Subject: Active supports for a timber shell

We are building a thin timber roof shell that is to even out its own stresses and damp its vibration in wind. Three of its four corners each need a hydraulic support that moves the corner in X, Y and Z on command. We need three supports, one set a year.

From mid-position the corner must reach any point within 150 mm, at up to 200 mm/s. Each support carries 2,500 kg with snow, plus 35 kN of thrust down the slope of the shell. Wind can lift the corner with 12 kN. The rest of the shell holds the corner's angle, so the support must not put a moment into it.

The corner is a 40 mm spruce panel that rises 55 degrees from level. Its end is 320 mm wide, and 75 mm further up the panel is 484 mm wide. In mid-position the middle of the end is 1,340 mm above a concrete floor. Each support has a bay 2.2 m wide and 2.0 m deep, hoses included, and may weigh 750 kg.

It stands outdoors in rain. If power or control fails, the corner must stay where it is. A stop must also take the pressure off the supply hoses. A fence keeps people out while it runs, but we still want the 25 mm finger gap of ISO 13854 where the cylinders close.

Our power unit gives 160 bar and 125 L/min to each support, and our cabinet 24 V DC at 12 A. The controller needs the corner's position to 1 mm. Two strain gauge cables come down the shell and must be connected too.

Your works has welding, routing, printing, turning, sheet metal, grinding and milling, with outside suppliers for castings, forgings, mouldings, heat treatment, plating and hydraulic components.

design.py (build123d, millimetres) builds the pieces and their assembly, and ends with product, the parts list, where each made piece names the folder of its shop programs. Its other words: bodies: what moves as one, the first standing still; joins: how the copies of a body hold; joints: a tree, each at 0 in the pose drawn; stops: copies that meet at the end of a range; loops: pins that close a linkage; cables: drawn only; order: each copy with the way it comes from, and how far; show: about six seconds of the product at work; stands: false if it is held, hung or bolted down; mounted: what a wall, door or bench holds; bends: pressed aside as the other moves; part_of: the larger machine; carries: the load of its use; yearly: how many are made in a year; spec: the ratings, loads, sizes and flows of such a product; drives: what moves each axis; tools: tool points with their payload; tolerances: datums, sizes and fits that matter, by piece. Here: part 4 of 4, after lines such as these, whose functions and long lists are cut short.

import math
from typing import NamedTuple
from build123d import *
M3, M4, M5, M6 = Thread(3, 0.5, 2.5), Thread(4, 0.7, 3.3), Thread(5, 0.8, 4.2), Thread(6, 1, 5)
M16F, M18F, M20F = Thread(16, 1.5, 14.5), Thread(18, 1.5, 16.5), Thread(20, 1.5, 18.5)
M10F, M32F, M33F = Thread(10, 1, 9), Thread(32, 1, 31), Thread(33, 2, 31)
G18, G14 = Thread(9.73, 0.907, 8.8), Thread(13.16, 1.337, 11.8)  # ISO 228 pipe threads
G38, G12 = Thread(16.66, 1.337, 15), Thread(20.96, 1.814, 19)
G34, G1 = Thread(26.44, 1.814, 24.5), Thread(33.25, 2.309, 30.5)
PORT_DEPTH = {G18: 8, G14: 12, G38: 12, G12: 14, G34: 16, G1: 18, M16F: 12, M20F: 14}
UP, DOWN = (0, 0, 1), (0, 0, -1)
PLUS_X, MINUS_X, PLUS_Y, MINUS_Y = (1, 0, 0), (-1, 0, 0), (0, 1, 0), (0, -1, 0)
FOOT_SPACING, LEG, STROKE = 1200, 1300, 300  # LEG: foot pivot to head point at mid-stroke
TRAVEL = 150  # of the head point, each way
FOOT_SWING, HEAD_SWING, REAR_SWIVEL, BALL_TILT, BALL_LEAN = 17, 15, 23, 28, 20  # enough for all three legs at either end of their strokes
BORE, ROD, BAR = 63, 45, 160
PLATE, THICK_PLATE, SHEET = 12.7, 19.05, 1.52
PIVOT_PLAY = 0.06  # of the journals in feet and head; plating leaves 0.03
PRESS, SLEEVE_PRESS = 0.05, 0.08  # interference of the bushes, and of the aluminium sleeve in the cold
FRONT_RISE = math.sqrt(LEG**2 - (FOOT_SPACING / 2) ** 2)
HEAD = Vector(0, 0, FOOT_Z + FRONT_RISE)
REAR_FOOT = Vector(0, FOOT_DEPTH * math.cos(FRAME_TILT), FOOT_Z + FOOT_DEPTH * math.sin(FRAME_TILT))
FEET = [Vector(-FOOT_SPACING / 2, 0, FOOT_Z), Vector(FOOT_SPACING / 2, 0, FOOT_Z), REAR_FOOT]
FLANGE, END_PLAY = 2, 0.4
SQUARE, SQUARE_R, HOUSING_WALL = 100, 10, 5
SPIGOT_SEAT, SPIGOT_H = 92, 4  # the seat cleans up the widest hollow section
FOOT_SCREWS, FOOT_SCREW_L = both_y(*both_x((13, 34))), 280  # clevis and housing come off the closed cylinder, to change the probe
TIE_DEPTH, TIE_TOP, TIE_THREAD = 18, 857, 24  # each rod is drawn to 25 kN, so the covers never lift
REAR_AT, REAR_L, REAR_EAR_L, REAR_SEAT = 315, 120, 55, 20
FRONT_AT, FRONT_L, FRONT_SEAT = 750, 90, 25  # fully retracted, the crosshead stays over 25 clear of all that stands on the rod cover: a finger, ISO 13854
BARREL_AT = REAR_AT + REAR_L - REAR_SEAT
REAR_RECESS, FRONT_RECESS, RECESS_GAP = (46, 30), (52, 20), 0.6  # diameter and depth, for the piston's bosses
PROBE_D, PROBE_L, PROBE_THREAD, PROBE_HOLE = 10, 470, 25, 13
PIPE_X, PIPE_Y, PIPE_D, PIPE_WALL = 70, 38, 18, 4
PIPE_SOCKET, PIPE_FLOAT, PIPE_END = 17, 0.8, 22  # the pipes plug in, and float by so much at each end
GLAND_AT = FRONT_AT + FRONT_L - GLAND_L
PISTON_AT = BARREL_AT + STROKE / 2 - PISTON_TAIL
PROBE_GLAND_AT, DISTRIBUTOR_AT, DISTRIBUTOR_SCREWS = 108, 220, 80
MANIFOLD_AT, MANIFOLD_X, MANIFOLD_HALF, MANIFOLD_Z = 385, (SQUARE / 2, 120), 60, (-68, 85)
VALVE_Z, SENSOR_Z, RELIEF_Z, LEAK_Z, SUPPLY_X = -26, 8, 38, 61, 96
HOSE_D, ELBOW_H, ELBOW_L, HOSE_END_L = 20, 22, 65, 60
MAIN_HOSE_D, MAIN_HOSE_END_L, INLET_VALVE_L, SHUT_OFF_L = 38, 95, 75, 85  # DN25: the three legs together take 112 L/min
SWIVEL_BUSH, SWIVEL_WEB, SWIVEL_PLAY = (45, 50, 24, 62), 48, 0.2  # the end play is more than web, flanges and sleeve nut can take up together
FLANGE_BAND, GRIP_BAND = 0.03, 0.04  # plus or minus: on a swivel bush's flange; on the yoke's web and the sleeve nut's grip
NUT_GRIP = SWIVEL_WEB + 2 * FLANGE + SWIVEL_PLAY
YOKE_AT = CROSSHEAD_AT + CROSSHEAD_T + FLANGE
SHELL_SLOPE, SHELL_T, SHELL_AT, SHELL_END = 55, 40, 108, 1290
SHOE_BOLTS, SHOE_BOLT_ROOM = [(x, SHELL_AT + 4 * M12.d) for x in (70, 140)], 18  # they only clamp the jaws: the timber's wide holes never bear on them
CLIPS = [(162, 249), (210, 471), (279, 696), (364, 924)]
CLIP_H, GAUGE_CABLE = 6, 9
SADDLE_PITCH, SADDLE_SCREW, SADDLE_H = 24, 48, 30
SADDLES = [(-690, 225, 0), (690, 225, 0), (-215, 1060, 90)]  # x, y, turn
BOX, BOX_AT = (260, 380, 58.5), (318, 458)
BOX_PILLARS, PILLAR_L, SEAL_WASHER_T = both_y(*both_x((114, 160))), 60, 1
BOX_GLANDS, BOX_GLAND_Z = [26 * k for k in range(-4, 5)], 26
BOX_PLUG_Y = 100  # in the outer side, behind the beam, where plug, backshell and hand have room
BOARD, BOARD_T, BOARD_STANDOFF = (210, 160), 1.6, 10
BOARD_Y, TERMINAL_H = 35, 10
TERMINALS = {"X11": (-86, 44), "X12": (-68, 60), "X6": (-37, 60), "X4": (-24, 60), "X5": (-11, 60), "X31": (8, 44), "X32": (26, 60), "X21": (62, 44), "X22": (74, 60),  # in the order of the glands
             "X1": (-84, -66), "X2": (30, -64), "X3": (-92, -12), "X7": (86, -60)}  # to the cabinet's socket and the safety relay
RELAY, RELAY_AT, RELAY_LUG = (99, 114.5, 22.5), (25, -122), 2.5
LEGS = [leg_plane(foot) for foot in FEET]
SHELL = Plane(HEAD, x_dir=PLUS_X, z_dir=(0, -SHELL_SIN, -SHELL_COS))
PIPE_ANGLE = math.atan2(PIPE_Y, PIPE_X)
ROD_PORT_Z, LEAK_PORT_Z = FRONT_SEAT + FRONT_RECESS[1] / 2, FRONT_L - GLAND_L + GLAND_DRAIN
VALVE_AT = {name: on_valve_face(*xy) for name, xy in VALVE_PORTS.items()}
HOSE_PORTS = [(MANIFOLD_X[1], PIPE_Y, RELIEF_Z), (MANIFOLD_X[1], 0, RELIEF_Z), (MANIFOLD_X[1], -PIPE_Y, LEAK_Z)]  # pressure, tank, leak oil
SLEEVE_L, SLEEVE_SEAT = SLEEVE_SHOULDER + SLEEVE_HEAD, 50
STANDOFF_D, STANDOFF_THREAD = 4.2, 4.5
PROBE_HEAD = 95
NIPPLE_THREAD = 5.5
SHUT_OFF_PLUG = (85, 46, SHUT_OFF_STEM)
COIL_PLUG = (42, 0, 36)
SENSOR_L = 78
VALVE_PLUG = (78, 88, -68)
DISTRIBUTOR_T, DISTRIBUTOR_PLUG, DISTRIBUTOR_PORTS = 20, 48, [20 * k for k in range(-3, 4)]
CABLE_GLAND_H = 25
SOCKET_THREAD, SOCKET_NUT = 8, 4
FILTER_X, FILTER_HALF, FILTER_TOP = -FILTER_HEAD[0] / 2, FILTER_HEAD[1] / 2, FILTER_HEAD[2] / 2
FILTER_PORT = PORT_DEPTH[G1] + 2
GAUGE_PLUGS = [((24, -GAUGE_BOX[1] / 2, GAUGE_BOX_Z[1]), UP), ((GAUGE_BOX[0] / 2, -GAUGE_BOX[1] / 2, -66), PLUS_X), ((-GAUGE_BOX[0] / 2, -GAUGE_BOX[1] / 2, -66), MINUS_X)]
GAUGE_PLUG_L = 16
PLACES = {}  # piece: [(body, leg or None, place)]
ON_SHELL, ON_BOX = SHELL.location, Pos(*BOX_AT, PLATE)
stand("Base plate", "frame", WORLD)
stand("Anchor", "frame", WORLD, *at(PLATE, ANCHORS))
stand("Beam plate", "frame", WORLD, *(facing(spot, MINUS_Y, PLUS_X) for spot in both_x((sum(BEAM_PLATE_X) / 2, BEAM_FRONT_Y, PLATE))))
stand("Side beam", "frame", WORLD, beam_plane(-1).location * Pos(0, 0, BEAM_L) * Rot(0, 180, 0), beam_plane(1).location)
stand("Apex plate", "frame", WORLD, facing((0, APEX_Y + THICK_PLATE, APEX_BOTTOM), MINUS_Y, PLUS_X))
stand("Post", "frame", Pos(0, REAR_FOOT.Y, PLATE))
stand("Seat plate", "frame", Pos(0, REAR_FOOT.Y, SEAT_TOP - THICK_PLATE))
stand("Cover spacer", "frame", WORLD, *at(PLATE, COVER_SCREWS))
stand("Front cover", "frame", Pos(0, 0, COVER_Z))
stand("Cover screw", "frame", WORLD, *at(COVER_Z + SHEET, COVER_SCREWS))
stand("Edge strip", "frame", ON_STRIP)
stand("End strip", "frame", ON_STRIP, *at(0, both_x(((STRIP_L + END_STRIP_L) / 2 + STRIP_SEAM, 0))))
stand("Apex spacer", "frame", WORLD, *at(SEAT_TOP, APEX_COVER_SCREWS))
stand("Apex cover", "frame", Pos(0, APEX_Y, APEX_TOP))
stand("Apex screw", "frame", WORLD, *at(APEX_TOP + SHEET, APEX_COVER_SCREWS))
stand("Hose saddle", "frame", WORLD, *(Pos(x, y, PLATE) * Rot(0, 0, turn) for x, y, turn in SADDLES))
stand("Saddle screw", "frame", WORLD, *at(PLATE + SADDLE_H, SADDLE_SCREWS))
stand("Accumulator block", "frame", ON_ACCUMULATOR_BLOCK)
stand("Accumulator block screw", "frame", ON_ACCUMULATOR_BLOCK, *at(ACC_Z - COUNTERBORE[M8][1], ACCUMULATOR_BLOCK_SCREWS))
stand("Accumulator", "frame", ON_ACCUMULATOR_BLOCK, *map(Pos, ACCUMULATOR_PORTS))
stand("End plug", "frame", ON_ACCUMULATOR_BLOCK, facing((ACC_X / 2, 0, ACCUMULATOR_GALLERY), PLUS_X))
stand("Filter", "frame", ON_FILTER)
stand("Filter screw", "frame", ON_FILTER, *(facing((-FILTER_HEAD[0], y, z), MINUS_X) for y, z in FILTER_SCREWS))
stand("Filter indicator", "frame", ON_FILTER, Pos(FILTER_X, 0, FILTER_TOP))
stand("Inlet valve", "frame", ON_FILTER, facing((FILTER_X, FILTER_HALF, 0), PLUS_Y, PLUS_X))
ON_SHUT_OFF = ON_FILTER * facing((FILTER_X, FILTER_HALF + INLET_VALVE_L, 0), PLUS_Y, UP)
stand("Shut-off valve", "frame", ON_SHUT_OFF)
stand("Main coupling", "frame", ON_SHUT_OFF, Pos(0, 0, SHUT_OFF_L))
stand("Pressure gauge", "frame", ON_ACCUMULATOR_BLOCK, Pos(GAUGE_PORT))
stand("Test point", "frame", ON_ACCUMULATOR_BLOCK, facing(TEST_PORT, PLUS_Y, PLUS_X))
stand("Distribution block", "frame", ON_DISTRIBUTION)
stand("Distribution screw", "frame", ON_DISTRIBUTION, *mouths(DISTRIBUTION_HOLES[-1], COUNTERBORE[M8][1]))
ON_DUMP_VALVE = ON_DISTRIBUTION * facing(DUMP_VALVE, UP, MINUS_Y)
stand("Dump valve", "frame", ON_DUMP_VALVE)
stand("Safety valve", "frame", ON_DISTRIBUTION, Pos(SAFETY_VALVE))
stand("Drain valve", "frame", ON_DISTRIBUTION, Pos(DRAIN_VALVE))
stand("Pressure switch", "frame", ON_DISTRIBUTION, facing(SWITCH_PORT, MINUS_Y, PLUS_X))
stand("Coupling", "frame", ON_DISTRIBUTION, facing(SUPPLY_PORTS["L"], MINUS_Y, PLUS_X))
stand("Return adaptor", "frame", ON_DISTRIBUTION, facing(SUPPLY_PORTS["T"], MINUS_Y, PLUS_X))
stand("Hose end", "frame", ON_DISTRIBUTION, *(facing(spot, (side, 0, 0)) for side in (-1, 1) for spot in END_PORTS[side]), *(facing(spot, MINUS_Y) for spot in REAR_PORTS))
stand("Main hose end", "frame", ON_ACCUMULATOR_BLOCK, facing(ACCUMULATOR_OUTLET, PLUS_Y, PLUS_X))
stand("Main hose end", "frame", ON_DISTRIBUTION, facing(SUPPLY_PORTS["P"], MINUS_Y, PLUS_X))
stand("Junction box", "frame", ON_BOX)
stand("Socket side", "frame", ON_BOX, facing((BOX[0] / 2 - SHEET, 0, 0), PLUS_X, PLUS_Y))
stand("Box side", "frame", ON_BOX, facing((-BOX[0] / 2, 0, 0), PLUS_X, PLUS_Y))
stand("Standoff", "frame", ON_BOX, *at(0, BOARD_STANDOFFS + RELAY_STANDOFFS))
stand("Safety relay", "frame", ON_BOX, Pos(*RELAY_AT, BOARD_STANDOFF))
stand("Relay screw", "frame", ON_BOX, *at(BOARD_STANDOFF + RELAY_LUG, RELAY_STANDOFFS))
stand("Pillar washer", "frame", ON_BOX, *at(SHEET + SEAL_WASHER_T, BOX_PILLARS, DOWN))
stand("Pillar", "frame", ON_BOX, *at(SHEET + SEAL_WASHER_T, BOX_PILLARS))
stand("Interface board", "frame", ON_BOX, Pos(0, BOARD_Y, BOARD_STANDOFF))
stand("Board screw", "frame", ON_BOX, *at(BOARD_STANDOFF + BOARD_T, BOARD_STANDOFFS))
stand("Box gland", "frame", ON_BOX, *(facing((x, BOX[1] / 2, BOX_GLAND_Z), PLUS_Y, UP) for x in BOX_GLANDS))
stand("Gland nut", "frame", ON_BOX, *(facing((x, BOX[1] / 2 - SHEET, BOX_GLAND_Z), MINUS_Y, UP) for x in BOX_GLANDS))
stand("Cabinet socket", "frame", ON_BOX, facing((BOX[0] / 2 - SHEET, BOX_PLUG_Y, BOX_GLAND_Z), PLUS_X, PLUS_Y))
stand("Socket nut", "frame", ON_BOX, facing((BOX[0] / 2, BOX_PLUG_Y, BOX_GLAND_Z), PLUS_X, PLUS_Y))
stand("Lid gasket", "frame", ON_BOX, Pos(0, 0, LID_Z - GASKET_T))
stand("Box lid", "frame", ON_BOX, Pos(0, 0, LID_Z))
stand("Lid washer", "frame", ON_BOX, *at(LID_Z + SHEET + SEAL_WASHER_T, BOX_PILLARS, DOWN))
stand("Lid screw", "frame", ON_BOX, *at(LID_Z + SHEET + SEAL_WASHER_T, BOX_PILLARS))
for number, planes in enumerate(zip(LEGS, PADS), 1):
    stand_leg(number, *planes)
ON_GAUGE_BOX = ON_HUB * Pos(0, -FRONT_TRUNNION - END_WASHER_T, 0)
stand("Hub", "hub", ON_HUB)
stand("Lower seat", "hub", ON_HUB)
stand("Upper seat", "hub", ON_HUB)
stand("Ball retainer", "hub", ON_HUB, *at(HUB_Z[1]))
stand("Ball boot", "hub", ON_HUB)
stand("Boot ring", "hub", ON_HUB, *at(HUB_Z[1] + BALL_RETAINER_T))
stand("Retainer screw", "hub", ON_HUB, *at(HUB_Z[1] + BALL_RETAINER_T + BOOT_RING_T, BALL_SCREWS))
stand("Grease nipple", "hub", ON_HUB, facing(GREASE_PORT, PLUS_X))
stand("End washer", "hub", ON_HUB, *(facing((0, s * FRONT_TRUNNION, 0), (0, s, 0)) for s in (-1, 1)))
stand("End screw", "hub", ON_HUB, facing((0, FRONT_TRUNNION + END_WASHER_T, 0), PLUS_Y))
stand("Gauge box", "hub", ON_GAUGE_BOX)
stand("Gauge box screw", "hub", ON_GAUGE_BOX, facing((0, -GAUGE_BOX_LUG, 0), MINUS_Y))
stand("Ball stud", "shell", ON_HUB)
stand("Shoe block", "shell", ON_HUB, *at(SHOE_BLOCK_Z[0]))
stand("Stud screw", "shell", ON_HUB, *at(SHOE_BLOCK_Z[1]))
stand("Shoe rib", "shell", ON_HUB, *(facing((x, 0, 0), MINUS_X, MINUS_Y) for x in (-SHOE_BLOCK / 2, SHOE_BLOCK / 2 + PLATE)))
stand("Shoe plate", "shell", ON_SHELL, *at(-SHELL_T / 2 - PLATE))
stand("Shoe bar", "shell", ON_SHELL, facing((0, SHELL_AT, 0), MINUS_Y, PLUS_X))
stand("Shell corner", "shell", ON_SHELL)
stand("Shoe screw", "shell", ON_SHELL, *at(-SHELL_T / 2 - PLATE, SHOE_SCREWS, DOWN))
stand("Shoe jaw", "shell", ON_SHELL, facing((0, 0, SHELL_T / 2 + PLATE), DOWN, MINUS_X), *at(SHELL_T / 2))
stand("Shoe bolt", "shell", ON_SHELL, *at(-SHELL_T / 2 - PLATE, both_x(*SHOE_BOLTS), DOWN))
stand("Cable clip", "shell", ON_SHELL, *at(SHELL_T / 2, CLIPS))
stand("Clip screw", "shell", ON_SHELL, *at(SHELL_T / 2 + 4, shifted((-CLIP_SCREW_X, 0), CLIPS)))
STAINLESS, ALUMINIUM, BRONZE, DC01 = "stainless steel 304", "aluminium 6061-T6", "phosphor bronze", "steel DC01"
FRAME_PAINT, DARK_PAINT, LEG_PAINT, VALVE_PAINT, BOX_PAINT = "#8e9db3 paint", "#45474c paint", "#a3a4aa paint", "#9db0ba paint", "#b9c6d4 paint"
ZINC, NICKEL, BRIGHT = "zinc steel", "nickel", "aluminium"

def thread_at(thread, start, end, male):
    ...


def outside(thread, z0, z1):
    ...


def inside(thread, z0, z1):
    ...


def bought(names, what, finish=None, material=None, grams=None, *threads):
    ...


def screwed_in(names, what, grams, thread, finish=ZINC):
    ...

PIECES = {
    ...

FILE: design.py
    **{name: {"bought": f"back-up ring {size}, PTFE, cut", "finish": "#ece9e0 plastic", "material": "PTFE", "grams": grams, "flexible": True}
       for name, size, grams in (("Barrel backup", "71.4 x 76 x 1.4", 1.6), ("Gland backup", "59.4 x 64 x 1.4", 1.3), ("Pilot backup", "32.2 x 36 x 1.4", 0.6), ("Pipe backup", "15 x 18 x 1.4", 0.2))},
    **bought("Pillow bush, Cross bush", "self-lubricating flanged bronze bush ISO 4379 F, 30 x 34 x 38 x 20", "bronze", BRONZE, 39),
    **bought("Rear guide bush, Front guide bush", "self-lubricating bronze bush 25 x 32 x 40", "bronze", BRONZE, 110),
    **bought("Sleeve bush", "self-lubricating bronze bush 25 x 32 x 20", "bronze", BRONZE, 55),
    **bought("Rear wiper, Front wiper, Sleeve wiper", "metal-cased scraper seal 25 x 32 x 5/7, polyurethane", "black rubber", "TPU", 5),
    **bought("Servo valve", "direct-drive servo valve ISO 4401-03 with electronics, 2:1 spool (A 40 L/min, B 20 L/min), 315 bar, 24 V 30 W", VALVE_PAINT, "steel", 2700),
    **screwed_in("Seat valve", "2/2 cartridge seat valve M20x1.5, normally shut, tight both ways, 40 L/min, 24 V 14 W", 330, M20F, "blackened steel"),
    **screwed_in("Dump valve", "2/2 cartridge seat valve M20x1.5, normally open, 24 V 14 W", 330, M20F, "blackened steel"),
    **screwed_in("Relief valve", "cartridge relief valve M20x1.5, side inlet, 180 bar", 160, M20F),
    **screwed_in("Check valve", "cartridge check valve M20x1.5 with seals, side inlet, 40 L/min", 70, M20F),
    **bought("Inlet valve", "in-line check valve G1 with seal, 150 L/min", ZINC, "steel", 750, outside(G1, 0, -PORT_DEPTH[G1]), inside(G1, INLET_VALVE_L, INLET_VALVE_L - PORT_DEPTH[G1] - 2)),
    **bought("Shut-off valve", "pilot-operated 2/2 seat valve in a line body G1 with seal, adjustable stud ISO 1179-3, normally shut, 150 L/min, 24 V 20 W", "blackened steel", "steel", 2600,
             outside(G1, 0, -PORT_DEPTH[G1]), inside(G1, SHUT_OFF_L, SHUT_OFF_L - PORT_DEPTH[G1] - 2)),
    **screwed_in("Safety valve", "type-tested cartridge relief valve M20x1.5, nose inlet, sealed at 200 bar", 160, M20F),
    **screwed_in("Drain valve", "cartridge needle valve M20x1.5 with hand knob, shuts tight", 140, M20F),
    **screwed_in("Pressure gauge", "glycerine-filled pressure gauge 63, 250 bar, G1/4 at the back, with seal", 210, G14, "stainless steel"),
    **screwed_in("Test point", "test coupling M16x2 with cap, G1/4 with seal", 70, G14),
    **screwed_in("Return adaptor", "stud adaptor 28 L, G1 with seal", 170, G1),
    **screwed_in("Pressure switch", "pressure switch G1/4, closed over 120 bar, 24 V 2 A, with M12 plug", 90, G14, "stainless steel"),
    **screwed_in("Pressure sensor", "pressure sensor G1/4, 250 bar, 24 V, 4-20 mA, with M12 plug", 90, G14, "stainless steel"),
    **bought("Position probe", "magnetostrictive position sensor M18x1.5 with seal, 10 mm probe, SSI, 24 V 2.5 W", "stainless steel", STAINLESS, 650, outside(M18F, 0, PROBE_THREAD)),
    **bought("Magnet", "position ring magnet 33 x 13.5 x 8", "black plastic", "ferrite", 14),
    **screwed_in("Rod bleed screw", "bleed valve M16x1.5 with seal", 35, M16F), **screwed_in("Gallery plug", "screw plug G3/8 with seal", 25, G38),
    **screwed_in("End plug", "screw plug G3/4 with seal", 80, G34), **screwed_in("Bleed screw", "bleed valve G1/8 with seal", 16, G18),
    **screwed_in("Main hose end", "stud adaptor G1 with seal, and swivel-nut hose end DN25", 620, G1),
    **screwed_in("Hose end", "hose end DN12, G1/2 with seal", 150, G12), **screwed_in("Hose elbow", "stud adaptor G1/2 with seal, and swivel-nut hose elbow DN12", 240, G12),
    **screwed_in("Coupling", "hydraulic screw coupling G1/2 with seal", 260, G12), **screwed_in("Main coupling", "hydraulic screw coupling DN25, G1 with seal, 190 L/min", 750, G1),
    **screwed_in("Accumulator", "diaphragm accumulator 0.35 L, 210 bar, G1/2", 1700, G12, VALVE_PAINT),
    **bought("Filter", "flange-mounted pressure filter with seal, 10 um, 250 bar, 140 L/min, without bypass, inlet G1", FRAME_PAINT, "steel", 7000,
             thread_at(G1, (FILTER_X, FILTER_HALF, 0), (FILTER_X, FILTER_HALF - FILTER_PORT, 0), False), thread_at(G14, (FILTER_X, 0, FILTER_TOP), (FILTER_X, 0, FILTER_TOP - 14), False)),
    **screwed_in("Filter indicator", "optical clogging indicator G1/4", 90, G14, "#2b5c9c plastic"),
    **bought("Grease nipple", "grease nipple DIN 71412 A, M10x1", ZINC, "steel", 6, outside(M10F, 0, -NIPPLE_THREAD)),
    **bought("Hose saddle", "hose clamp block for three 20 mm hoses", "black plastic", "PP", 55),
    **bought("Distributor", "passive M12 distributor, six ports with plugs, fixed trunk cable with 0.75 mm2 supply cores", "#6f747a plastic", "PA6", 220),
    **bought("Gauge box", "potted strain gauge amplifier box with bus output, 24 V 3 W", "#2b2b2d paint", "aluminium", 380),
    **bought("Safety relay", "emergency stop safety relay, two channels with cross-fault detection, monitored manual reset, four force-guided closers of 6 A, 24 V 2.5 W", "#e0c020 plastic", "PA6", 190),
    **bought("Cable clip", "cable clip 9 mm", "black plastic", "PA6", 2),
    **bought("Gland nut", "lock nut M16x1.5 for cable glands", NICKEL, "brass", 4, inside(M16F, 0, 4)),
    **bought("Socket nut", "jam nut M32x1", NICKEL, "aluminium", 4, inside(M32F, 0, SOCKET_NUT)),
    **bought("Cabinet socket", "jam-nut socket D38999/24, shell 17, with seal, 55 poles of 5 A", NICKEL, "aluminium", 45, outside(M32F, 0, SOCKET_THREAD)),
    **bought("Standoff", "blind self-clinching standoff M3 x 10", ZINC, "steel", 1, inside(M3, BOARD_STANDOFF, BOARD_STANDOFF - STANDOFF_THREAD)),
    **bought("Pillar washer, Lid washer", "self-centring bonded sealing washer M6, 6.7 x 10 x 1", ZINC, "steel", 0.3),
    **bought("Pillar", "hexagon spacer M6 x 60, male and female", ZINC, "steel", 40, outside(M6, 0, -10), inside(M6, PILLAR_L, PILLAR_L - 14)),
}


def named(piece, leg=None):
    return [f"{piece}-{k}" for k, (_, n, _) in enumerate(PLACES[piece], 1) if leg in (None, n)]


def place_of(copy):
    piece, _, k = copy.rpartition("-")
    return Plane(PLACES[piece][int(k) - 1][2])


BODIES = {}
for piece, places in PLACES.items():
    for copy, (body, _, _) in zip(named(piece), places):
        BODIES.setdefault(body, []).append(copy)


def joined(piece, host, how):
    """The copies of piece, shared evenly among those of host."""
    some, hosts = named(piece), named(host)
    return [[copy, hosts[k * len(hosts) // len(some)], how] for k, copy in enumerate(some)]


JOINS = [
    # MAG fillet welds
    ["Foot pad-1", "Base plate-1", "weld"], ["Foot pad-2", "Base plate-1", "weld"], ["Foot pad-3", "Seat plate-1", "weld"],
    *joined("Beam plate", "Base plate", "weld"), *joined("Post", "Base plate", "weld"), *joined("Seat plate", "Post", "weld"), *joined("Apex plate", "Seat plate", "weld"),
    *joined("Side beam", "Beam plate", "weld"), *joined("Side beam", "Apex plate", "weld"),
    *joined("Shoe plate", "Shoe block", "weld"), *joined("Shoe bar", "Shoe plate", "weld"), *joined("Shoe rib", "Shoe block", "weld"), *joined("Shoe rib", "Shoe plate", "weld"),
    *joined("Socket side", "Junction box", "weld"), *joined("Box side", "Junction box", "weld"),
    *joined("Pillow bush", "Pillow block", "press"), *joined("Cross bush", "Cross", "press"),
    *joined("Rear guide bush", "Rear cover", "press"), *joined("Front guide bush", "Rod cover", "press"),
    *joined("Guide sleeve", "Rod cover", "press"), *joined("Sleeve bush", "Guide sleeve", "press"),
    *joined("Rear wiper", "Rear cover", "press"), *joined("Front wiper", "Rod cover", "press"), *joined("Sleeve wiper", "Guide sleeve", "press"),
    *([bush, yoke, "press"] for n, yoke in enumerate(named("Front yoke") + named("Rear yoke"), 1) for bush in named("Swivel bush", n)),
    *joined("Cheek bush", "Cheek", "press"), *joined("Elbow bush", "Elbow", "press"),
    *joined("Cheek dowel", "Front yoke", "press"), *joined("Elbow dowel", "Rear yoke", "press"),
    *joined("Standoff", "Junction box", "press"),  # clinched into the sheet
    *joined("Lid gasket", "Box lid", "glue"), *joined("Edge strip", "Front cover", "clamp"), *joined("End strip", "Front cover", "clamp"),
]

# The pistons on their covers are the only stops: hinges and ball stay free at any three leg lengths
JOINTS = []
for n, leg in enumerate(LEGS, 1):
    swivel = HEAD_SWING if n < 3 else REAR_SWIVEL
    JOINTS += [
        {"name": f"foot swing {n}", "type": "hinge", "on": "frame", "moves": f"cross {n}", "at": leg.origin, "axis": leg.y_dir, "range": [-FOOT_SWING, FOOT_SWING]},
        {"name": f"foot tilt {n}", "type": "hinge", "on": f"cross {n}", "moves": f"cylinder {n}", "at": leg.origin, "axis": leg.x_dir, "range": [-FOOT_SWING, FOOT_SWING]},
        {"name": f"leg {n}", "type": "slide", "on": f"cylinder {n}", "moves": f"rod {n}", "at": leg.origin + leg.z_dir * GLAND_AT, "axis": leg.z_dir, "range": [-STROKE / 2, STROKE / 2]},
        {"name": f"swivel {n}", "type": "hinge", "on": f"rod {n}", "moves": f"fork {n}", "at": leg.origin + leg.z_dir * (YOKE_AT + SWIVEL_WEB / 2), "axis": leg.z_dir, "range": [-swivel, swivel]},
    ]
JOINTS += [
    {"name": "hub pivot", "type": "hinge", "on": "fork 3", "moves": "hub", "at": HEAD, "axis": PLUS_X, "range": [-HEAD_SWING, HEAD_SWING]},
    {"name": "shell ball", "type": "ball", "on": "hub", "moves": "shell", "at": HEAD, "axis": UP, "range": {"tilt": [-BALL_TILT, BALL_TILT], "lean": [-BALL_LEAN, BALL_LEAN], "turn": [-HEAD_SWING, HEAD_SWING]}, "holds_by": "load"},  # the rest of the shell holds its angle
]


# ---------------------------------------------------------------- order of assembly

def put(piece, travel=None, way=None, leg=None, which=slice(None)):
    """Steps that bring the copies in along way; with none, each along its own axis."""
    steps = {}
    for copy in named(piece, leg)[which]:
        along = Vector(way) if way is not None else place_of(copy).z_dir
        steps.setdefault(tuple(round(v, 6) for v in along), []).append(copy)
    return [{"put": some, "from": along, "travel": travel} if travel else {"put": some} for along, some in steps.items()]


def unit(name, steps, travel, way):
    """Built on the bench, then brought in."""
    return [{"group": name, "steps": steps}, {"put": [f"@{name}"], "from": way, "travel": travel}]


def paired(piece, mate, k, travel, way, leg=None):
    """One copy, with its bush pressed in or its washer on it."""
    one = slice(k, k + 1)
    return unit(f"{named(piece, leg)[k]} with {mate.lower()}", [*put(piece, leg=leg, which=one), *put(mate, 25, leg=leg, which=one)], travel, way)


def leg_steps(n):
    """Piston, lock screw, sleeve nut and the screws on the moving links go in with threadlocker."""
    leg = LEGS[n - 1]
    up, down, out = leg.z_dir, -leg.z_dir, leg.x_dir
    add_ = lambda piece, travel=None, way=None, **words: put(piece, travel, way, n, **words)
    wound = lambda piece, which=slice(None): [{"put": [ring], "in_place": "wound"} for ring in named(piece, n)[which]]
    pipes = [s for k in (0, 1) for s in unit(f"pipe {n}.{k + 1}", [*add_("Pipe", which=slice(k, k + 1)), *add_("Pipe ring", 12, down, which=slice(2 * k, 2 * k + 1)),
                                                                   *add_("Pipe ring", 12, up, which=slice(2 * k + 1, 2 * k + 2)), *wound("Pipe backup", slice(2 * k, 2 * k + 2))], 25, up)]
    manifold = [*add_("Manifold"), *add_("Gallery plug", 20), *add_("Check valve", 45), *add_("Port ring", 10), *pipes]
    barrel = [*add_("Barrel"), *add_("Barrel ring", 20, down, which=slice(1)), *add_("Barrel ring", 20, up, which=slice(1, 2)), *wound("Barrel backup")]
    piston = [*add_("Piston"), *add_("Piston ring", 55), *add_("Piston seal", 55), *wound("Guide band"),
              *add_("Magnet spacer", 25, down), *add_("Magnet", 25, down), *add_("Magnet screw", 30),
              *unit(f"rod {n} with ring", [*add_("Piston rod"), *add_("Pilot ring", 40, down), *wound("Pilot backup")], 60, up), *add_("Lock screw", 15)]
    rod_cover = [*add_("Rod cover"), *add_("Front guide bush", 50), *add_("Front wiper", 10), *add_("Bleed screw", 15),
                 *unit(f"sleeve {n}", [*add_("Guide sleeve"), *add_("Sleeve bush", 45), *add_("Sleeve wiper", 10)], SLEEVE_L, up)]
    gland = [*add_("Gland"), *add_("Rod seal", 45, down, which=slice(1, 2)), *add_("Rod seal", 25, down, which=slice(1)), *add_("Scraper", 15, up),
             *add_("Gland ring", 15, down), *wound("Gland backup"), *add_("Collar ring", 35, up)]
    yoke = [*add_("Front yoke" if n < 3 else "Rear yoke"), *add_("Swivel bush", 90)]
    steps = [
        *add_("Rear cover"), *add_("Rear guide bush", 50), *add_("Rear wiper", 10), *add_("Tie rod", 25), *unit(f"barrel {n}", barrel, TIE_TOP - BARREL_AT + 10, up),
        *unit(f"piston {n}", piston, TIE_TOP - PISTON_AT + 10, up), *unit(f"rod cover {n}", rod_cover, 640, up), *unit(f"gland {n}", gland, 370, up),
        *add_("Long guide rod", 650), *add_("Tie washer", 30), *add_("Tie nut", 30),  # the guide rods line up the covers
        *add_("Retainer", 330), *add_("Gland screw", 30),
        {"group": f"manifold {n}", "steps": manifold}, {"put": [f"@manifold {n}"], "path": [down * (PIPE_SOCKET + 1), out * 70]}, *add_("Manifold screw", 95),
        *add_("Position probe", PROBE_L + 10, down), *add_("Probe housing", PROBE_HEAD + 10, down), *add_("Probe gland", 15), *add_("Clevis", 20, down), *add_("Foot screw", FOOT_SCREW_L + 20),
        *add_("Short guide rod", 200), *add_("Crosshead", 125), *add_("Guide screw", 45),
        *unit(f"yoke {n}", yoke, 90, up), *add_("Sleeve nut", 120), *add_("Rod bleed screw", 45),
        *add_("Lower guard", 30), *add_("Lower guard screw", 20), *add_("Upper guard", 30), *add_("Upper guard screw", 20),
        *add_("Relief valve", 45), *add_("Pressure sensor", 20), *add_("Seat valve", 45), *add_("Hose elbow", 20),
        *add_("Servo valve", 50, out), *add_("Valve screw", 55), *add_("Distributor", 30), *add_("Distributor screw", 30),
    ]
    foot = [*unit(f"cross {n}", [*add_("Cross"), *add_("Cross bush", 25)], 70, down), *add_("Foot pin", 110), *add_("Keeper", 60, leg.y_dir), *add_("Keeper screw", 20),
            *paired("Pillow block", "Pillow bush", 0, 35, -leg.y_dir, n), *paired("Pillow block", "Pillow bush", 1, 35, leg.y_dir, n)]
    return [{"group": f"leg {n}", "steps": steps + foot}, {"put": [f"@leg {n}"], "path": [[0, 0, 6], [0, -300 if n < 3 else 400, 0]]},
            *({"put": [bolt], "from": UP, "travel": 120} for bolt in named("Pillow bolt", n))]


HUB_STEPS = [
    *put("Hub"), *put("Lower seat", 60), *put("Ball stud", 55), *put("Upper seat", 125), *put("Ball retainer", 110), *put("Ball boot", 100), *put("Boot ring", 100), *put("Retainer screw", 30),
    *(s for k in (1, 3, 0, 2) for s in paired("Cheek", "Cheek bush", k, 45, place_of(named("Cheek")[k]).z_dir)),
    *put("End washer", 10), *put("End screw", 20), *put("Gauge box", 20, MINUS_Y), *put("Gauge box screw", 25),
]
ELBOW_STEPS = [s for k in (0, 1) for s in paired("Elbow", "Elbow bush", k, 30, -place_of(named("Elbow bush")[k]).z_dir)]
SHOE_STEPS = [*put("Shoe block"), *put("Shoe plate", 100, SHELL.y_dir), *put("Shoe bar", 50, SHELL.z_dir), *put("Shoe rib", 60, -SHELL.z_dir)]
BOX_STEPS = [*put("Junction box"), *put("Socket side", 10, PLUS_X), *put("Box side", 10, MINUS_X), *put("Standoff", 15, DOWN), *put("Box gland", 15), *put("Gland nut", 15),
             {"put": named("Cabinet socket"), "path": [[-24, 0, 0], [0, 0, 60]]}, *put("Socket nut", 25),
             *put("Interface board", 65), *put("Board screw", 60), *put("Safety relay", 65), *put("Relay screw", 60)]
ACCUMULATOR_STEPS = [*put("Accumulator block"), *put("End plug", 20), *put("Filter", 20, MINUS_X), *put("Filter screw", 110), *put("Filter indicator", 20), *put("Inlet valve", 25),
                     *put("Shut-off valve", 25), *put("Main coupling", 25), *put("Test point", 20), *put("Main hose end", 25, which=slice(1)), *put("Pressure gauge", 20), *put("Accumulator", 20)]
DISTRIBUTION_STEPS = [*put("Distribution block"), *put("Safety valve", 45), *put("Drain valve", 45), *put("Dump valve", 45), *put("Pressure switch", 20), *put("Hose end", 20), *put("Coupling", 20),
                      *put("Return adaptor", 25), *put("Main hose end", 25, which=slice(1, 2))]
ORDER = [
    *put("Base plate"), *put("Foot pad", 40, which=slice(2)), *put("Beam plate", 40, UP), *put("Post", 40), *put("Seat plate", 40), *put("Foot pad", 40, which=slice(2, 3)),
    *put("Apex plate", 40), *put("Side beam", 150, UP),
    *unit("distribution", DISTRIBUTION_STEPS, 200, MINUS_Y),
    *put("Distribution screw", 85),
    {"group": "accumulators", "steps": ACCUMULATOR_STEPS}, {"put": ["@accumulators"], "path": [[0, 0, 15], [0, -450, 0]]}, *put("Accumulator block screw", 90),
    {"group": "box", "steps": BOX_STEPS}, {"put": ["@box"], "path": [[0, 0, 15], [0, -450, 0]]},
    *(s for k in range(4) for s in paired("Pillar", "Pillar washer", k, 75, UP)),
    {"group": "lid", "steps": [*put("Box lid"), *put("Lid gasket", 25, DOWN)]}, {"put": ["@lid"], "path": [[0, 0, 18], [0, -450, 0]]},
    *(s for k in range(4) for s in paired("Lid screw", "Lid washer", k, 15, UP)),
    *put("Hose saddle", 30), *put("Saddle screw", 45),
    *put("Anchor", 40, which=slice(8)), {"put": named("Anchor")[8:], "path": [[0, 0, 40], [0, 300, 0]]},
    *leg_steps(1), *leg_steps(2), *unit("hub", HUB_STEPS, 250, UP), *put("Cheek dowel", 32), *put("Cheek screw", 32),
    *leg_steps(3), *ELBOW_STEPS, *put("Elbow dowel", 36), *put("Elbow screw", 40),
    *put("Grease nipple", 10),
    *unit("shoe", SHOE_STEPS, 60, UP), *put("Stud screw", 50), *put("Shell corner", 100, SHELL.y_dir), *put("Shoe screw", 55), *put("Shoe jaw", 20, SHELL.z_dir), *put("Shoe bolt", 70),
    *put("Cable clip", 20), *put("Clip screw", 30),
    *put("Cover spacer", 30), *put("Front cover", 500, MINUS_Y), *put("Cover screw", 45), *put("Edge strip", 30, MINUS_Y), *put("End strip", 30, MINUS_Y),
    *put("Apex spacer", 30), *put("Apex cover", 400, PLUS_Y), *put("Apex screw", 105),
]


# ---------------------------------------------------------------- hoses and cables

def on(place, *point):
    return (place * Pos(*point)).position


def line(d, finish, *stops):
    """stops: (body, point, direction), or (body, point) where the line only passes."""
    points = [Vector(stop[1]) for stop in stops]
    passing = lambda k: (points[k + 1] - points[k]).normalized() + (points[k] - points[k - 1]).normalized()
    return {"d": d, "finish": finish, "through": [[stop[0], points[k], (Vector(stop[2]) if len(stop) > 2 else passing(k)).normalized()] for k, stop in enumerate(stops)]}


def on_leg(n, point, way=None):
    leg = LEGS[n - 1]
    stop = (f"cylinder {n}", on(leg.location, *point))
    return stop + ((leg.x_dir * way[0] + leg.y_dir * way[1] + leg.z_dir * way[2],) if way else ())


def on_frame(point, way=None):
    return ("frame", point) + ((way,) if way else ())


def into(copy, length):
    """Arrives at the mouth of a fitting on the frame."""
    place = place_of(copy)
    return ("frame", place.origin + place.z_dir * length, -place.z_dir)


HOSE, GREY, BLACK = "black rubber", "#7d828c plastic", "black plastic"
HOSE_Z = PLATE + HOSE_D / 2 + 1


def hose_start(n, k):
    """Up the leg from its elbow, and outward. The hoses are DN12 for 225 bar, and bend to a radius of 70."""
    mouth = Vector(HOSE_PORTS[k]) + Vector(ELBOW_H, 0, MANIFOLD_AT + ELBOW_L)
    return [on_leg(n, mouth, UP), on_leg(n, mouth + Vector(40, 0, 100), (1, 0, 1))]

def front_hose(n, k):
    """k: pressure, tank, leak oil."""
    side, body = (-1, 1)[n - 1], f"cylinder {n}"
    lane = (1 - k) * side
    x, y, _ = SADDLES[n - 1]
    end = into(f"Hose end-{3 * n - 2 + k}", HOSE_END_L)
    if n == 1:
        way = [on_frame((-520 - SADDLE_PITCH * lane, 400, HOSE_Z), (0.1, 1, 0)), on_frame((-490 - SADDLE_PITCH * lane, 660, 30 + end[1].Z / 3), (0.25, 1, 0.2))]
    else:  # round the cabinet's plug
        way = [on_frame((560 + SADDLE_PITCH * lane, 340, HOSE_Z), (0.3, 1, 0)), on_frame((680 + SADDLE_PITCH * lane, 570, HOSE_Z), PLUS_Y),
               on_frame((540 + 17 * lane, 790 + 17 * lane, 40 + end[1].Z / 3), (-1, 0.8, 0.2))]
    return line(HOSE_D, HOSE, *hose_start(n, k),
                (body, (side * 635, 25 + 22 * lane, 832 + 10 * lane), (side, 0.15, 0)), (body, (side * (805 + 8 * lane), 60 + 22 * lane, 755 + 8 * lane), (side * 0.7, 0.1, -0.7)),
                on_frame((side * (922 + 8 * lane), 115 + 24 * lane, 470), (0, 0.2, -1)), on_frame((side * (866 + 28 * lane), 190 + 24 * lane, 185), (-side * 0.3, 0.2, -1)),
                on_frame((x + side * 30, y + SADDLE_PITCH * lane, HOSE_Z), (-side, 0, 0)), on_frame((x - side * 30, y + SADDLE_PITCH * lane, HOSE_Z), (-side, 0, 0)), *way, end)


COIL_AT, COIL_R = (-8, 560, 220), 135


def rear_hose(k):
    """Pressure and tank lie in a coil of spare length."""
    lane, (x, y, _) = 1 - k, SADDLES[2]
    stops = [*hose_start(3, k), on_leg(3, (325, 24 * lane, 650 + 12 * lane), (1, 0, -0.1)), on_leg(3, (470 + 28 * lane, 0, 470), (0.35, 0, -1)),
             on_frame((-120 + 24 * lane, 1370, 330), (-0.2, 0, -1)), on_frame((x + SADDLE_PITCH * lane, y + 70, HOSE_Z + 1), (0, -1, -0.03)), on_frame((x + SADDLE_PITCH * lane, y - 30, HOSE_Z), MINUS_Y)]
    end = into(f"Hose end-{7 + k}", HOSE_END_L)
    if k == 2:
        r = (end[1].X - x + SADDLE_PITCH) / 2
        turn = [on_frame((end[1].X - r - r * math.cos(a), end[1].Y - r * math.sin(a), end[1].Z), (math.sin(a), -math.cos(a), 0)) for a in (j * math.pi / 4 for j in range(4))]
        return line(HOSE_D, HOSE, *stops, on_frame((x - SADDLE_PITCH, 890, HOSE_Z), MINUS_Y), *turn, end)
    r, (cx, cy, cz) = COIL_R - 14 * k, COIL_AT
    turn = [on_frame((cx + r * math.sin(a), cy - 26 * k + 10 * a, cz - r * math.cos(a)), (math.cos(a), 0.07, math.sin(a))) for a in (j * math.pi / 2 for j in range(3))]
    return line(HOSE_D, HOSE, *stops, on_frame((x + SADDLE_PITCH * lane, 730, HOSE_Z), MINUS_Y), *turn, on_frame((30 * k - 140, 630 - 20 * k, 230 + 10 * k), (0, 0.5, -1)), end)


def distributor_port(k):
    return (SQUARE / 2 + DISTRIBUTOR_PLUG, 0, DISTRIBUTOR_AT + DISTRIBUTOR_PORTS[k])


def to_port(n, k):
    return on_leg(n, distributor_port(k), MINUS_X)


def leg_leads(n):
    port_z = lambda k: distributor_port(k)[2]
    leads = [line(5, GREY, on_leg(n, (0, 0, REAR_AT - SPIGOT_H - PROBE_HEAD), DOWN), on_leg(n, (SQUARE / 2 - 14, 0, PROBE_GLAND_AT), PLUS_X),
                  on_leg(n, (SQUARE / 2 + DISTRIBUTOR_PLUG, 0, PROBE_GLAND_AT), PLUS_X), on_leg(n, (128, 0, (PROBE_GLAND_AT + port_z(0)) / 2), UP), to_port(n, 0))]
    for side, k in ((-1, 3), (1, 4)):
        leads.append(line(5, GREY, on_leg(n, (PIPE_X, side * (MANIFOLD_HALF + COIL_PLUG[2]), MANIFOLD_AT + VALVE_Z - COIL_PLUG[0]), DOWN),
                          on_leg(n, (135, side * 36, port_z(k) + 6), (0.1, -side, -0.2)), to_port(n, k)))
        leads.append(line(5, GREY, on_leg(n, (PIPE_X, side * (MANIFOLD_HALF + SENSOR_L), MANIFOLD_AT + SENSOR_Z), (0, side, 0)), on_leg(n, (80, side * 178, MANIFOLD_AT - 45), (0.3, 0, -1)),
                          on_leg(n, (140, side * 45, port_z(k + 2)), (0.1, -side, 0)), to_port(n, k + 2)))
    return leads


def to_terminal(name):
    x, y = TERMINALS[name]
    return on_frame(on(ON_BOX, x, BOARD_Y + y, BOARD_STANDOFF + BOARD_T + TERMINAL_H), (0, -1, -0.5))


def in_box(x, y, z, way):
    return on_frame(on(ON_BOX, x, y, z), way)


LEAD_Z = 48  # under the lid, over the parts on the board


def from_socket(lane):
    return in_box(BOX[0] / 2 - SHEET - 10, BOX_PLUG_Y + 5.5 * lane, BOX_GLAND_Z + 5, (-1, 0, 0.3))


def to_relay(x):
    return in_box(RELAY_AT[0] + x, RELAY_AT[1] + RELAY[1] / 2, BOARD_STANDOFF + RELAY[2] / 2, MINUS_Y)


def box_leads():
    """From the cabinet's socket to the board and the safety relay, and from the board to the relay."""
    board = lambda name: (*to_terminal(name)[:2], (0, -0.3, -1))
    return [line(5, GREY, from_socket(1.5), in_box(40, 96, LEAD_Z, (-1, -0.3, 0)), in_box(-80, 54, LEAD_Z, (-0.6, -1, 0)), board("X3")),
            line(5, GREY, from_socket(0.5), in_box(40, 86, LEAD_Z, (-1, -0.4, 0)), in_box(-72, 0, LEAD_Z, (-0.6, -1, 0)), board("X1")),
            line(5, GREY, from_socket(-0.5), in_box(70, 66, LEAD_Z, (-0.5, -1, 0)), in_box(2, -14, LEAD_Z, (-0.4, -1, 0)), to_relay(-30)),
            line(5, GREY, from_socket(-1.5), in_box(88, 60, LEAD_Z, MINUS_Y), in_box(86, 6, LEAD_Z, MINUS_Y), board("X7")),
            line(6, GREY, (*to_terminal("X2")[:2], (0, -1, 0.3)), to_relay(5))]


def into_box(k):
    """Through gland k to its terminal on the board."""
    x, wall, z = BOX_GLANDS[k], BOX[1] / 2, BOX_GLAND_Z
    return [on_frame(on(ON_BOX, x, wall + CABLE_GLAND_H + 8, z), MINUS_Y), on_frame(on(ON_BOX, x, wall - 20, z), MINUS_Y), to_terminal(list(TERMINALS)[k])]


def leg_cable(n, trunk):
    """The valve's cable, or the trunk from the distributor."""
    k, lane = {1: 0, 3: 5, 2: 7}[n] + trunk, 12 * trunk
    gland_x, floor = BOX_AT[0] + BOX_GLANDS[k], PLATE + 5 + 8 * trunk
    start = on_leg(n, distributor_port(1), PLUS_X) if trunk else on_leg(n, Vector(VALVE_PLUG) + Vector(MANIFOLD_X[1], 0, MANIFOLD_AT + VALVE_Z), DOWN)
    side = -1 if n == 1 else 1
    down = [on_frame((side * (868 + lane), 20, 90), (0, 0.6, -0.8)), on_frame((side * (850 + lane), 290, floor), (-side * 0.6, 0.8, 0))]
    way = {
        1: [*down, on_frame((-510, 440 + lane, 58)), on_frame((-238, 410 + lane, PLATE + 5), PLUS_X), on_frame((20, 510 + lane, PLATE + 5)), on_frame((105 - lane, 690, PLATE + 6), (0.2, 1, 0)),
            on_frame((gland_x - 60 - lane, 750 + 2 * lane, 26), PLUS_X)],
        2: [*down, on_frame((760 + lane, 520, floor), (-0.2, 1, 0)), on_frame((640, 800 - 2 * lane, floor), MINUS_X), on_frame((gland_x + 55, 775 - 2 * lane, PLATE + 8), MINUS_X)],
        3: [on_frame((60 + lane, 1290, 470), (0.2, 0.3, -1)), on_frame((200 + lane, 1150, floor + 2), (0.3, -1, 0)), on_frame((gland_x, 800, floor + 2), MINUS_Y)],
    }[n]
    return line(8, GREY, start, *way, *into_box(k))


def gauge_plug(k):
    spot, way = GAUGE_PLUGS[k]
    return ("hub", on(ON_GAUGE_BOX, Vector(spot) + Vector(way) * GAUGE_PLUG_L), way)


def on_shell(x, y, z=SHELL_T / 2 + CLIP_H, way=None):
    return ("shell", on(ON_SHELL, x, y, z)) + ((SHELL.x_dir * way[0] + SHELL.y_dir * way[1],) if way else ())


# Supply, from the power unit and the control cabinet, which stand apart:
#   oil, 160 bar, 112 L/min: main coupling > shut-off valve > inlet valve > filter > accumulators > main hose, all DN25 > distribution block > pressure hoses > check valves > servo valves;
#     the tank hoses lead back to the return adaptor, which is always open, and the leak hoses to the small coupling
#   accumulators, 2 x 0.35 L: gauge and test point on their block; safety valve (200 bar), hand drain valve and dump valve on the distribution block
#   24 V DC, 10.3 A: cabinet socket, three poles each way > board X1 > a 4 A fuse for each leg, and 3 A for the safety relay and what its last closer feeds
#   position probes (SSI) and pressure sensors (4-20 mA), 3 x 0.15 A, 1 A fuses: leads > leg distributors > trunks > X12, X22, X32 > X3 > controller
#   stop button, two channels, and reset button in the cabinet: socket > safety relay, three of whose closers (X2) feed the legs' valves;
#     the fourth feeds the pump's contactor and the vent valve at the power unit (X7 > socket, 0.2 A and 0.7 A), the shut-off valve (X6, 0.8 A) and the dump valve (X4, 0.6 A);
#     a stop or a loss of 24 V cuts servo valves and seat valves, stops the pump, shuts the supply and vents accumulators and hoses; nothing starts again without the reset
#   servo valves, 3 x 1.25 A, own drivers, +-10 V command and spool feedback: valve cables > X11, X21, X31
#   seat valves (the brakes), 3 x 1.2 A, 2 A fuses, by the trunks: a leg's pair opens only while its relay K1, K2 or K3 is held by the controller's release contact (X3),
#     by the pressure switch (X5) and by the leg's sensor supply; loss of control, of pressure or of a fuse shuts them; a blocking diode at each coil keeps the legs apart
#   strain gauges: shell cables > gauge box, 0.13 A > bus lead > spare port of the rear leg's distributor > trunk > X32
# The ties that hold the leads to the legs, and the cores that fan out to the terminals, are left off
CABLES = [
    *(front_hose(n, k) for n in (1, 2) for k in range(3)), *(rear_hose(k) for k in range(3)),
    line(MAIN_HOSE_D, HOSE, (*into("Main hose end-1", MAIN_HOSE_END_L)[:2], PLUS_Y), into("Main hose end-2", MAIN_HOSE_END_L)),
    *(lead for n in (1, 2, 3) for lead in leg_leads(n)), *(leg_cable(n, trunk) for n in (1, 2, 3) for trunk in (0, 1)),
    line(6, GREY, on_frame(on(ON_SHUT_OFF, SHUT_OFF_PLUG), PLUS_X), on_frame((-110, 455, 70), (1, -0.2, -1)), on_frame((10, 470, PLATE + 4), (1, 0.4, 0)),
         on_frame((135, 620, PLATE + 4), (0.2, 1, 0)), on_frame((190, 740, 62), (1, 0.3, 0)), *into_box(2)),
    line(6, GREY, on_frame(on(ON_DUMP_VALVE, COIL_PLUG), MINUS_Y), on_frame((150, 780, 200)), *into_box(3)),
    line(5, GREY, (*into("Pressure switch-1", SENSOR_L)[:2], MINUS_Y), on_frame((50, 715, 140), PLUS_X), on_frame((250, 770, 90), (1, 0, -0.6)), *into_box(4)),
    *box_leads(),
    line(GAUGE_CABLE, BLACK, gauge_plug(0), on_shell(80, 175, 130, (1, 0.2)),  # both shell cables belly forward, slack enough for the ball's range
         *(on_shell(x, y, way=(0.12, 1)) for x, y in CLIPS), on_shell(515, SHELL_END, way=(0.45, 1))),
    line(6, BLACK, gauge_plug(1), on_shell(195, 80, 150), on_shell(275, 150, -10), on_shell(297, 400, -SHELL_T / 2 - 4, (0, 1))),
    line(6, BLACK, gauge_plug(2), ("hub", HEAD + Vector(-86, -108, -102), DOWN), ("hub", HEAD + Vector(-48, -110, -140), PLUS_X), ("hub", HEAD + Vector(0, -110, -200), DOWN),
         on_leg(3, (-360, -50, 740), (0.3, -0.15, -1)),  # hangs slack enough for the stroke
         on_leg(3, (20, -170, 470), (0.8, -0.1, -0.6)), on_leg(3, (140, -50, distributor_port(2)[2] + 8), (0, 1, -0.4)), to_port(3, 2)),
]


# ---------------------------------------------------------------- product

PUSH = BAR / 10 * math.pi * BORE**2 / 4


def head_to(x, y, z, seconds):
    """The leg lengths that shift the head point so far. The hub rolls with the legs; the shell keeps its angle on the ball."""
    head = HEAD + Vector(x, y, z)
    lean = -math.degrees(math.atan(y / (FRONT_RISE + z)))
    rear = (head - REAR_FOOT).rotate(Axis.X, -lean)
    ball = {"shell ball.lean": round(lean, 1), "shell ball.tilt": round(-math.degrees(math.atan(rear.X / rear.Z)), 1)}
    return {"move": {**{f"leg {n}": round((head - foot).length - LEG, 1) for n, foot in enumerate(FEET, 1)}, **ball}, "seconds": seconds}


def oil_way(n, name, mouth):
    """From a port of the servo valve to a chamber."""
    leg = LEGS[n - 1].location
    x, y, z = VALVE_AT[name]
    return {"of": "oil", "bar": BAR, "in": on(leg, x - 4, y, MANIFOLD_AT + z), "out": on(leg, mouth), "bore": 3}


REAR_MOUTH = (REAR_RECESS[0] / 2 - 5, 0, MANIFOLD_AT + SENSOR_Z)
ROD_MOUTH = Vector(FRONT_RECESS[0] / 2, 0, FRONT_AT + ROD_PORT_Z).rotate(Axis.Z, math.degrees(PIPE_ANGLE))
THRUST_R, NUT_END_R = (SWIVEL_BUSH[1] + SWIVEL_BUSH[3]) / 4, (M33F.d + SWIVEL_BUSH[0]) / 4


def held_to(band, length, seat_d, seat_z, face_r=THRUST_R):
    """The thrust face of a swivel's piece, at length over the face that it stands on (datum A); datum B is its round seat."""
    return {"general": "ISO 2768-mK", "datums": [[face_r, 0, 0], [seat_d / 2, 0, seat_z]], "features": [{"at": [THRUST_R, 0, length], "place": band}]}


product = {
    "name": "Hydraulic tripod, active support of a timber shell",
    "yearly": 3,
    "pieces": PIECES,
    "bodies": BODIES,
    "joins": JOINS,
    "joints": JOINTS,
    "loops": [{"between": [f"fork {n}", "hub"], "at": place_of(bush).origin, "axis": PLUS_Y} for n in (1, 2) for bush in named("Cheek bush", n)],
    "stops": [{"joint": f"leg {n}", "at": s * STROKE / 2, "between": [f"Piston-{n}", f"{cover}-{n}"]} for n in (1, 2, 3) for s, cover in ((-1, "Rear cover"), (1, "Rod cover"))],
    # the ratings are for pushing, and a leg pulls with half as much; the brake is its two seat valves, which shut the oil in
    "drives": [{"joint": f"leg {n}", "by": [f"Barrel-{n}", f"Piston-{n}"], "rated": round(PUSH * 2 / 3, -2), "peak": round(PUSH, -2), "speed": 200, "brake": True} for n in (1, 2, 3)],
    "tools": [{"on": "Ball stud-1", "at": HEAD, "payload_kg": 2500}],  # a quarter of the shell, with snow
    "carries": [{"on": ["Ball stud-1"], "newtons": 35000, "way": -SHELL.y_dir}],
    "bends": [["Ball boot-1", piece] for piece in ("Ball stud-1", "Shoe block-1")],
    "tolerances": {"Swivel bush": held_to(FLANGE_BAND, FLANGE, SWIVEL_BUSH[1] + PRESS, -SWIVEL_BUSH[2] / 2),
                   "Sleeve nut": held_to(GRIP_BAND, NUT_GRIP, SWIVEL_BUSH[0] - PIVOT_PLAY, NUT_GRIP / 2, NUT_END_R),
                   **{yoke: held_to(GRIP_BAND, SWIVEL_WEB, SWIVEL_BUSH[1], SWIVEL_WEB / 2) for yoke in ("Front yoke", "Rear yoke")}},
    "cables": CABLES,
    "order": ORDER,
    "show": [head_to(0, 0, TRAVEL, 0.8), head_to(TRAVEL, 0, 0, 1.1), head_to(0, TRAVEL, 0, 0.8), head_to(-TRAVEL, 0, 0, 0.8), head_to(0, -TRAVEL, 0, 0.8), head_to(0, 0, -TRAVEL, 1.2), head_to(0, 0, 0, 0.8)],
    "stands": False,
    "mounted": ["Base plate-1", *named("Anchor")],
    "part_of": "adaptive timber shell",
    "spec": {
        "grams": 600000,  # an estimate: 450 kg for the tripod, 150 kg for the base plate
        "volts": 24,
        "watts": 248,  # with the vent valve at the power unit
        "flows": [oil_way(n, name, mouth) for n in (1, 2, 3) for name, mouth in (("A", REAR_MOUTH), ("B", ROD_MOUTH))],
        "loads": [*({"on": "Shell corner-1", "at": on(ON_SHELL, 0, SHOE_BOLTS[0][1], 0), "newtons": newtons, "way": way}
                    for newtons, way in ((24500, DOWN), (35000, -SHELL.y_dir), (12000, UP))),  # payload, thrust and wind that lifts the shell, through the shoe
                  *({"in": f"Barrel-{n}", "bar": BAR} for n in (1, 2, 3)), *({"on": "Ball stud-1", "at": HEAD, "newtons": round(PUSH, -2), "way": -leg.z_dir} for leg in LEGS),  # one leg's full push
                  {"on": "Ball stud-1", "newtons": 12000, "way": UP}],
    },
}
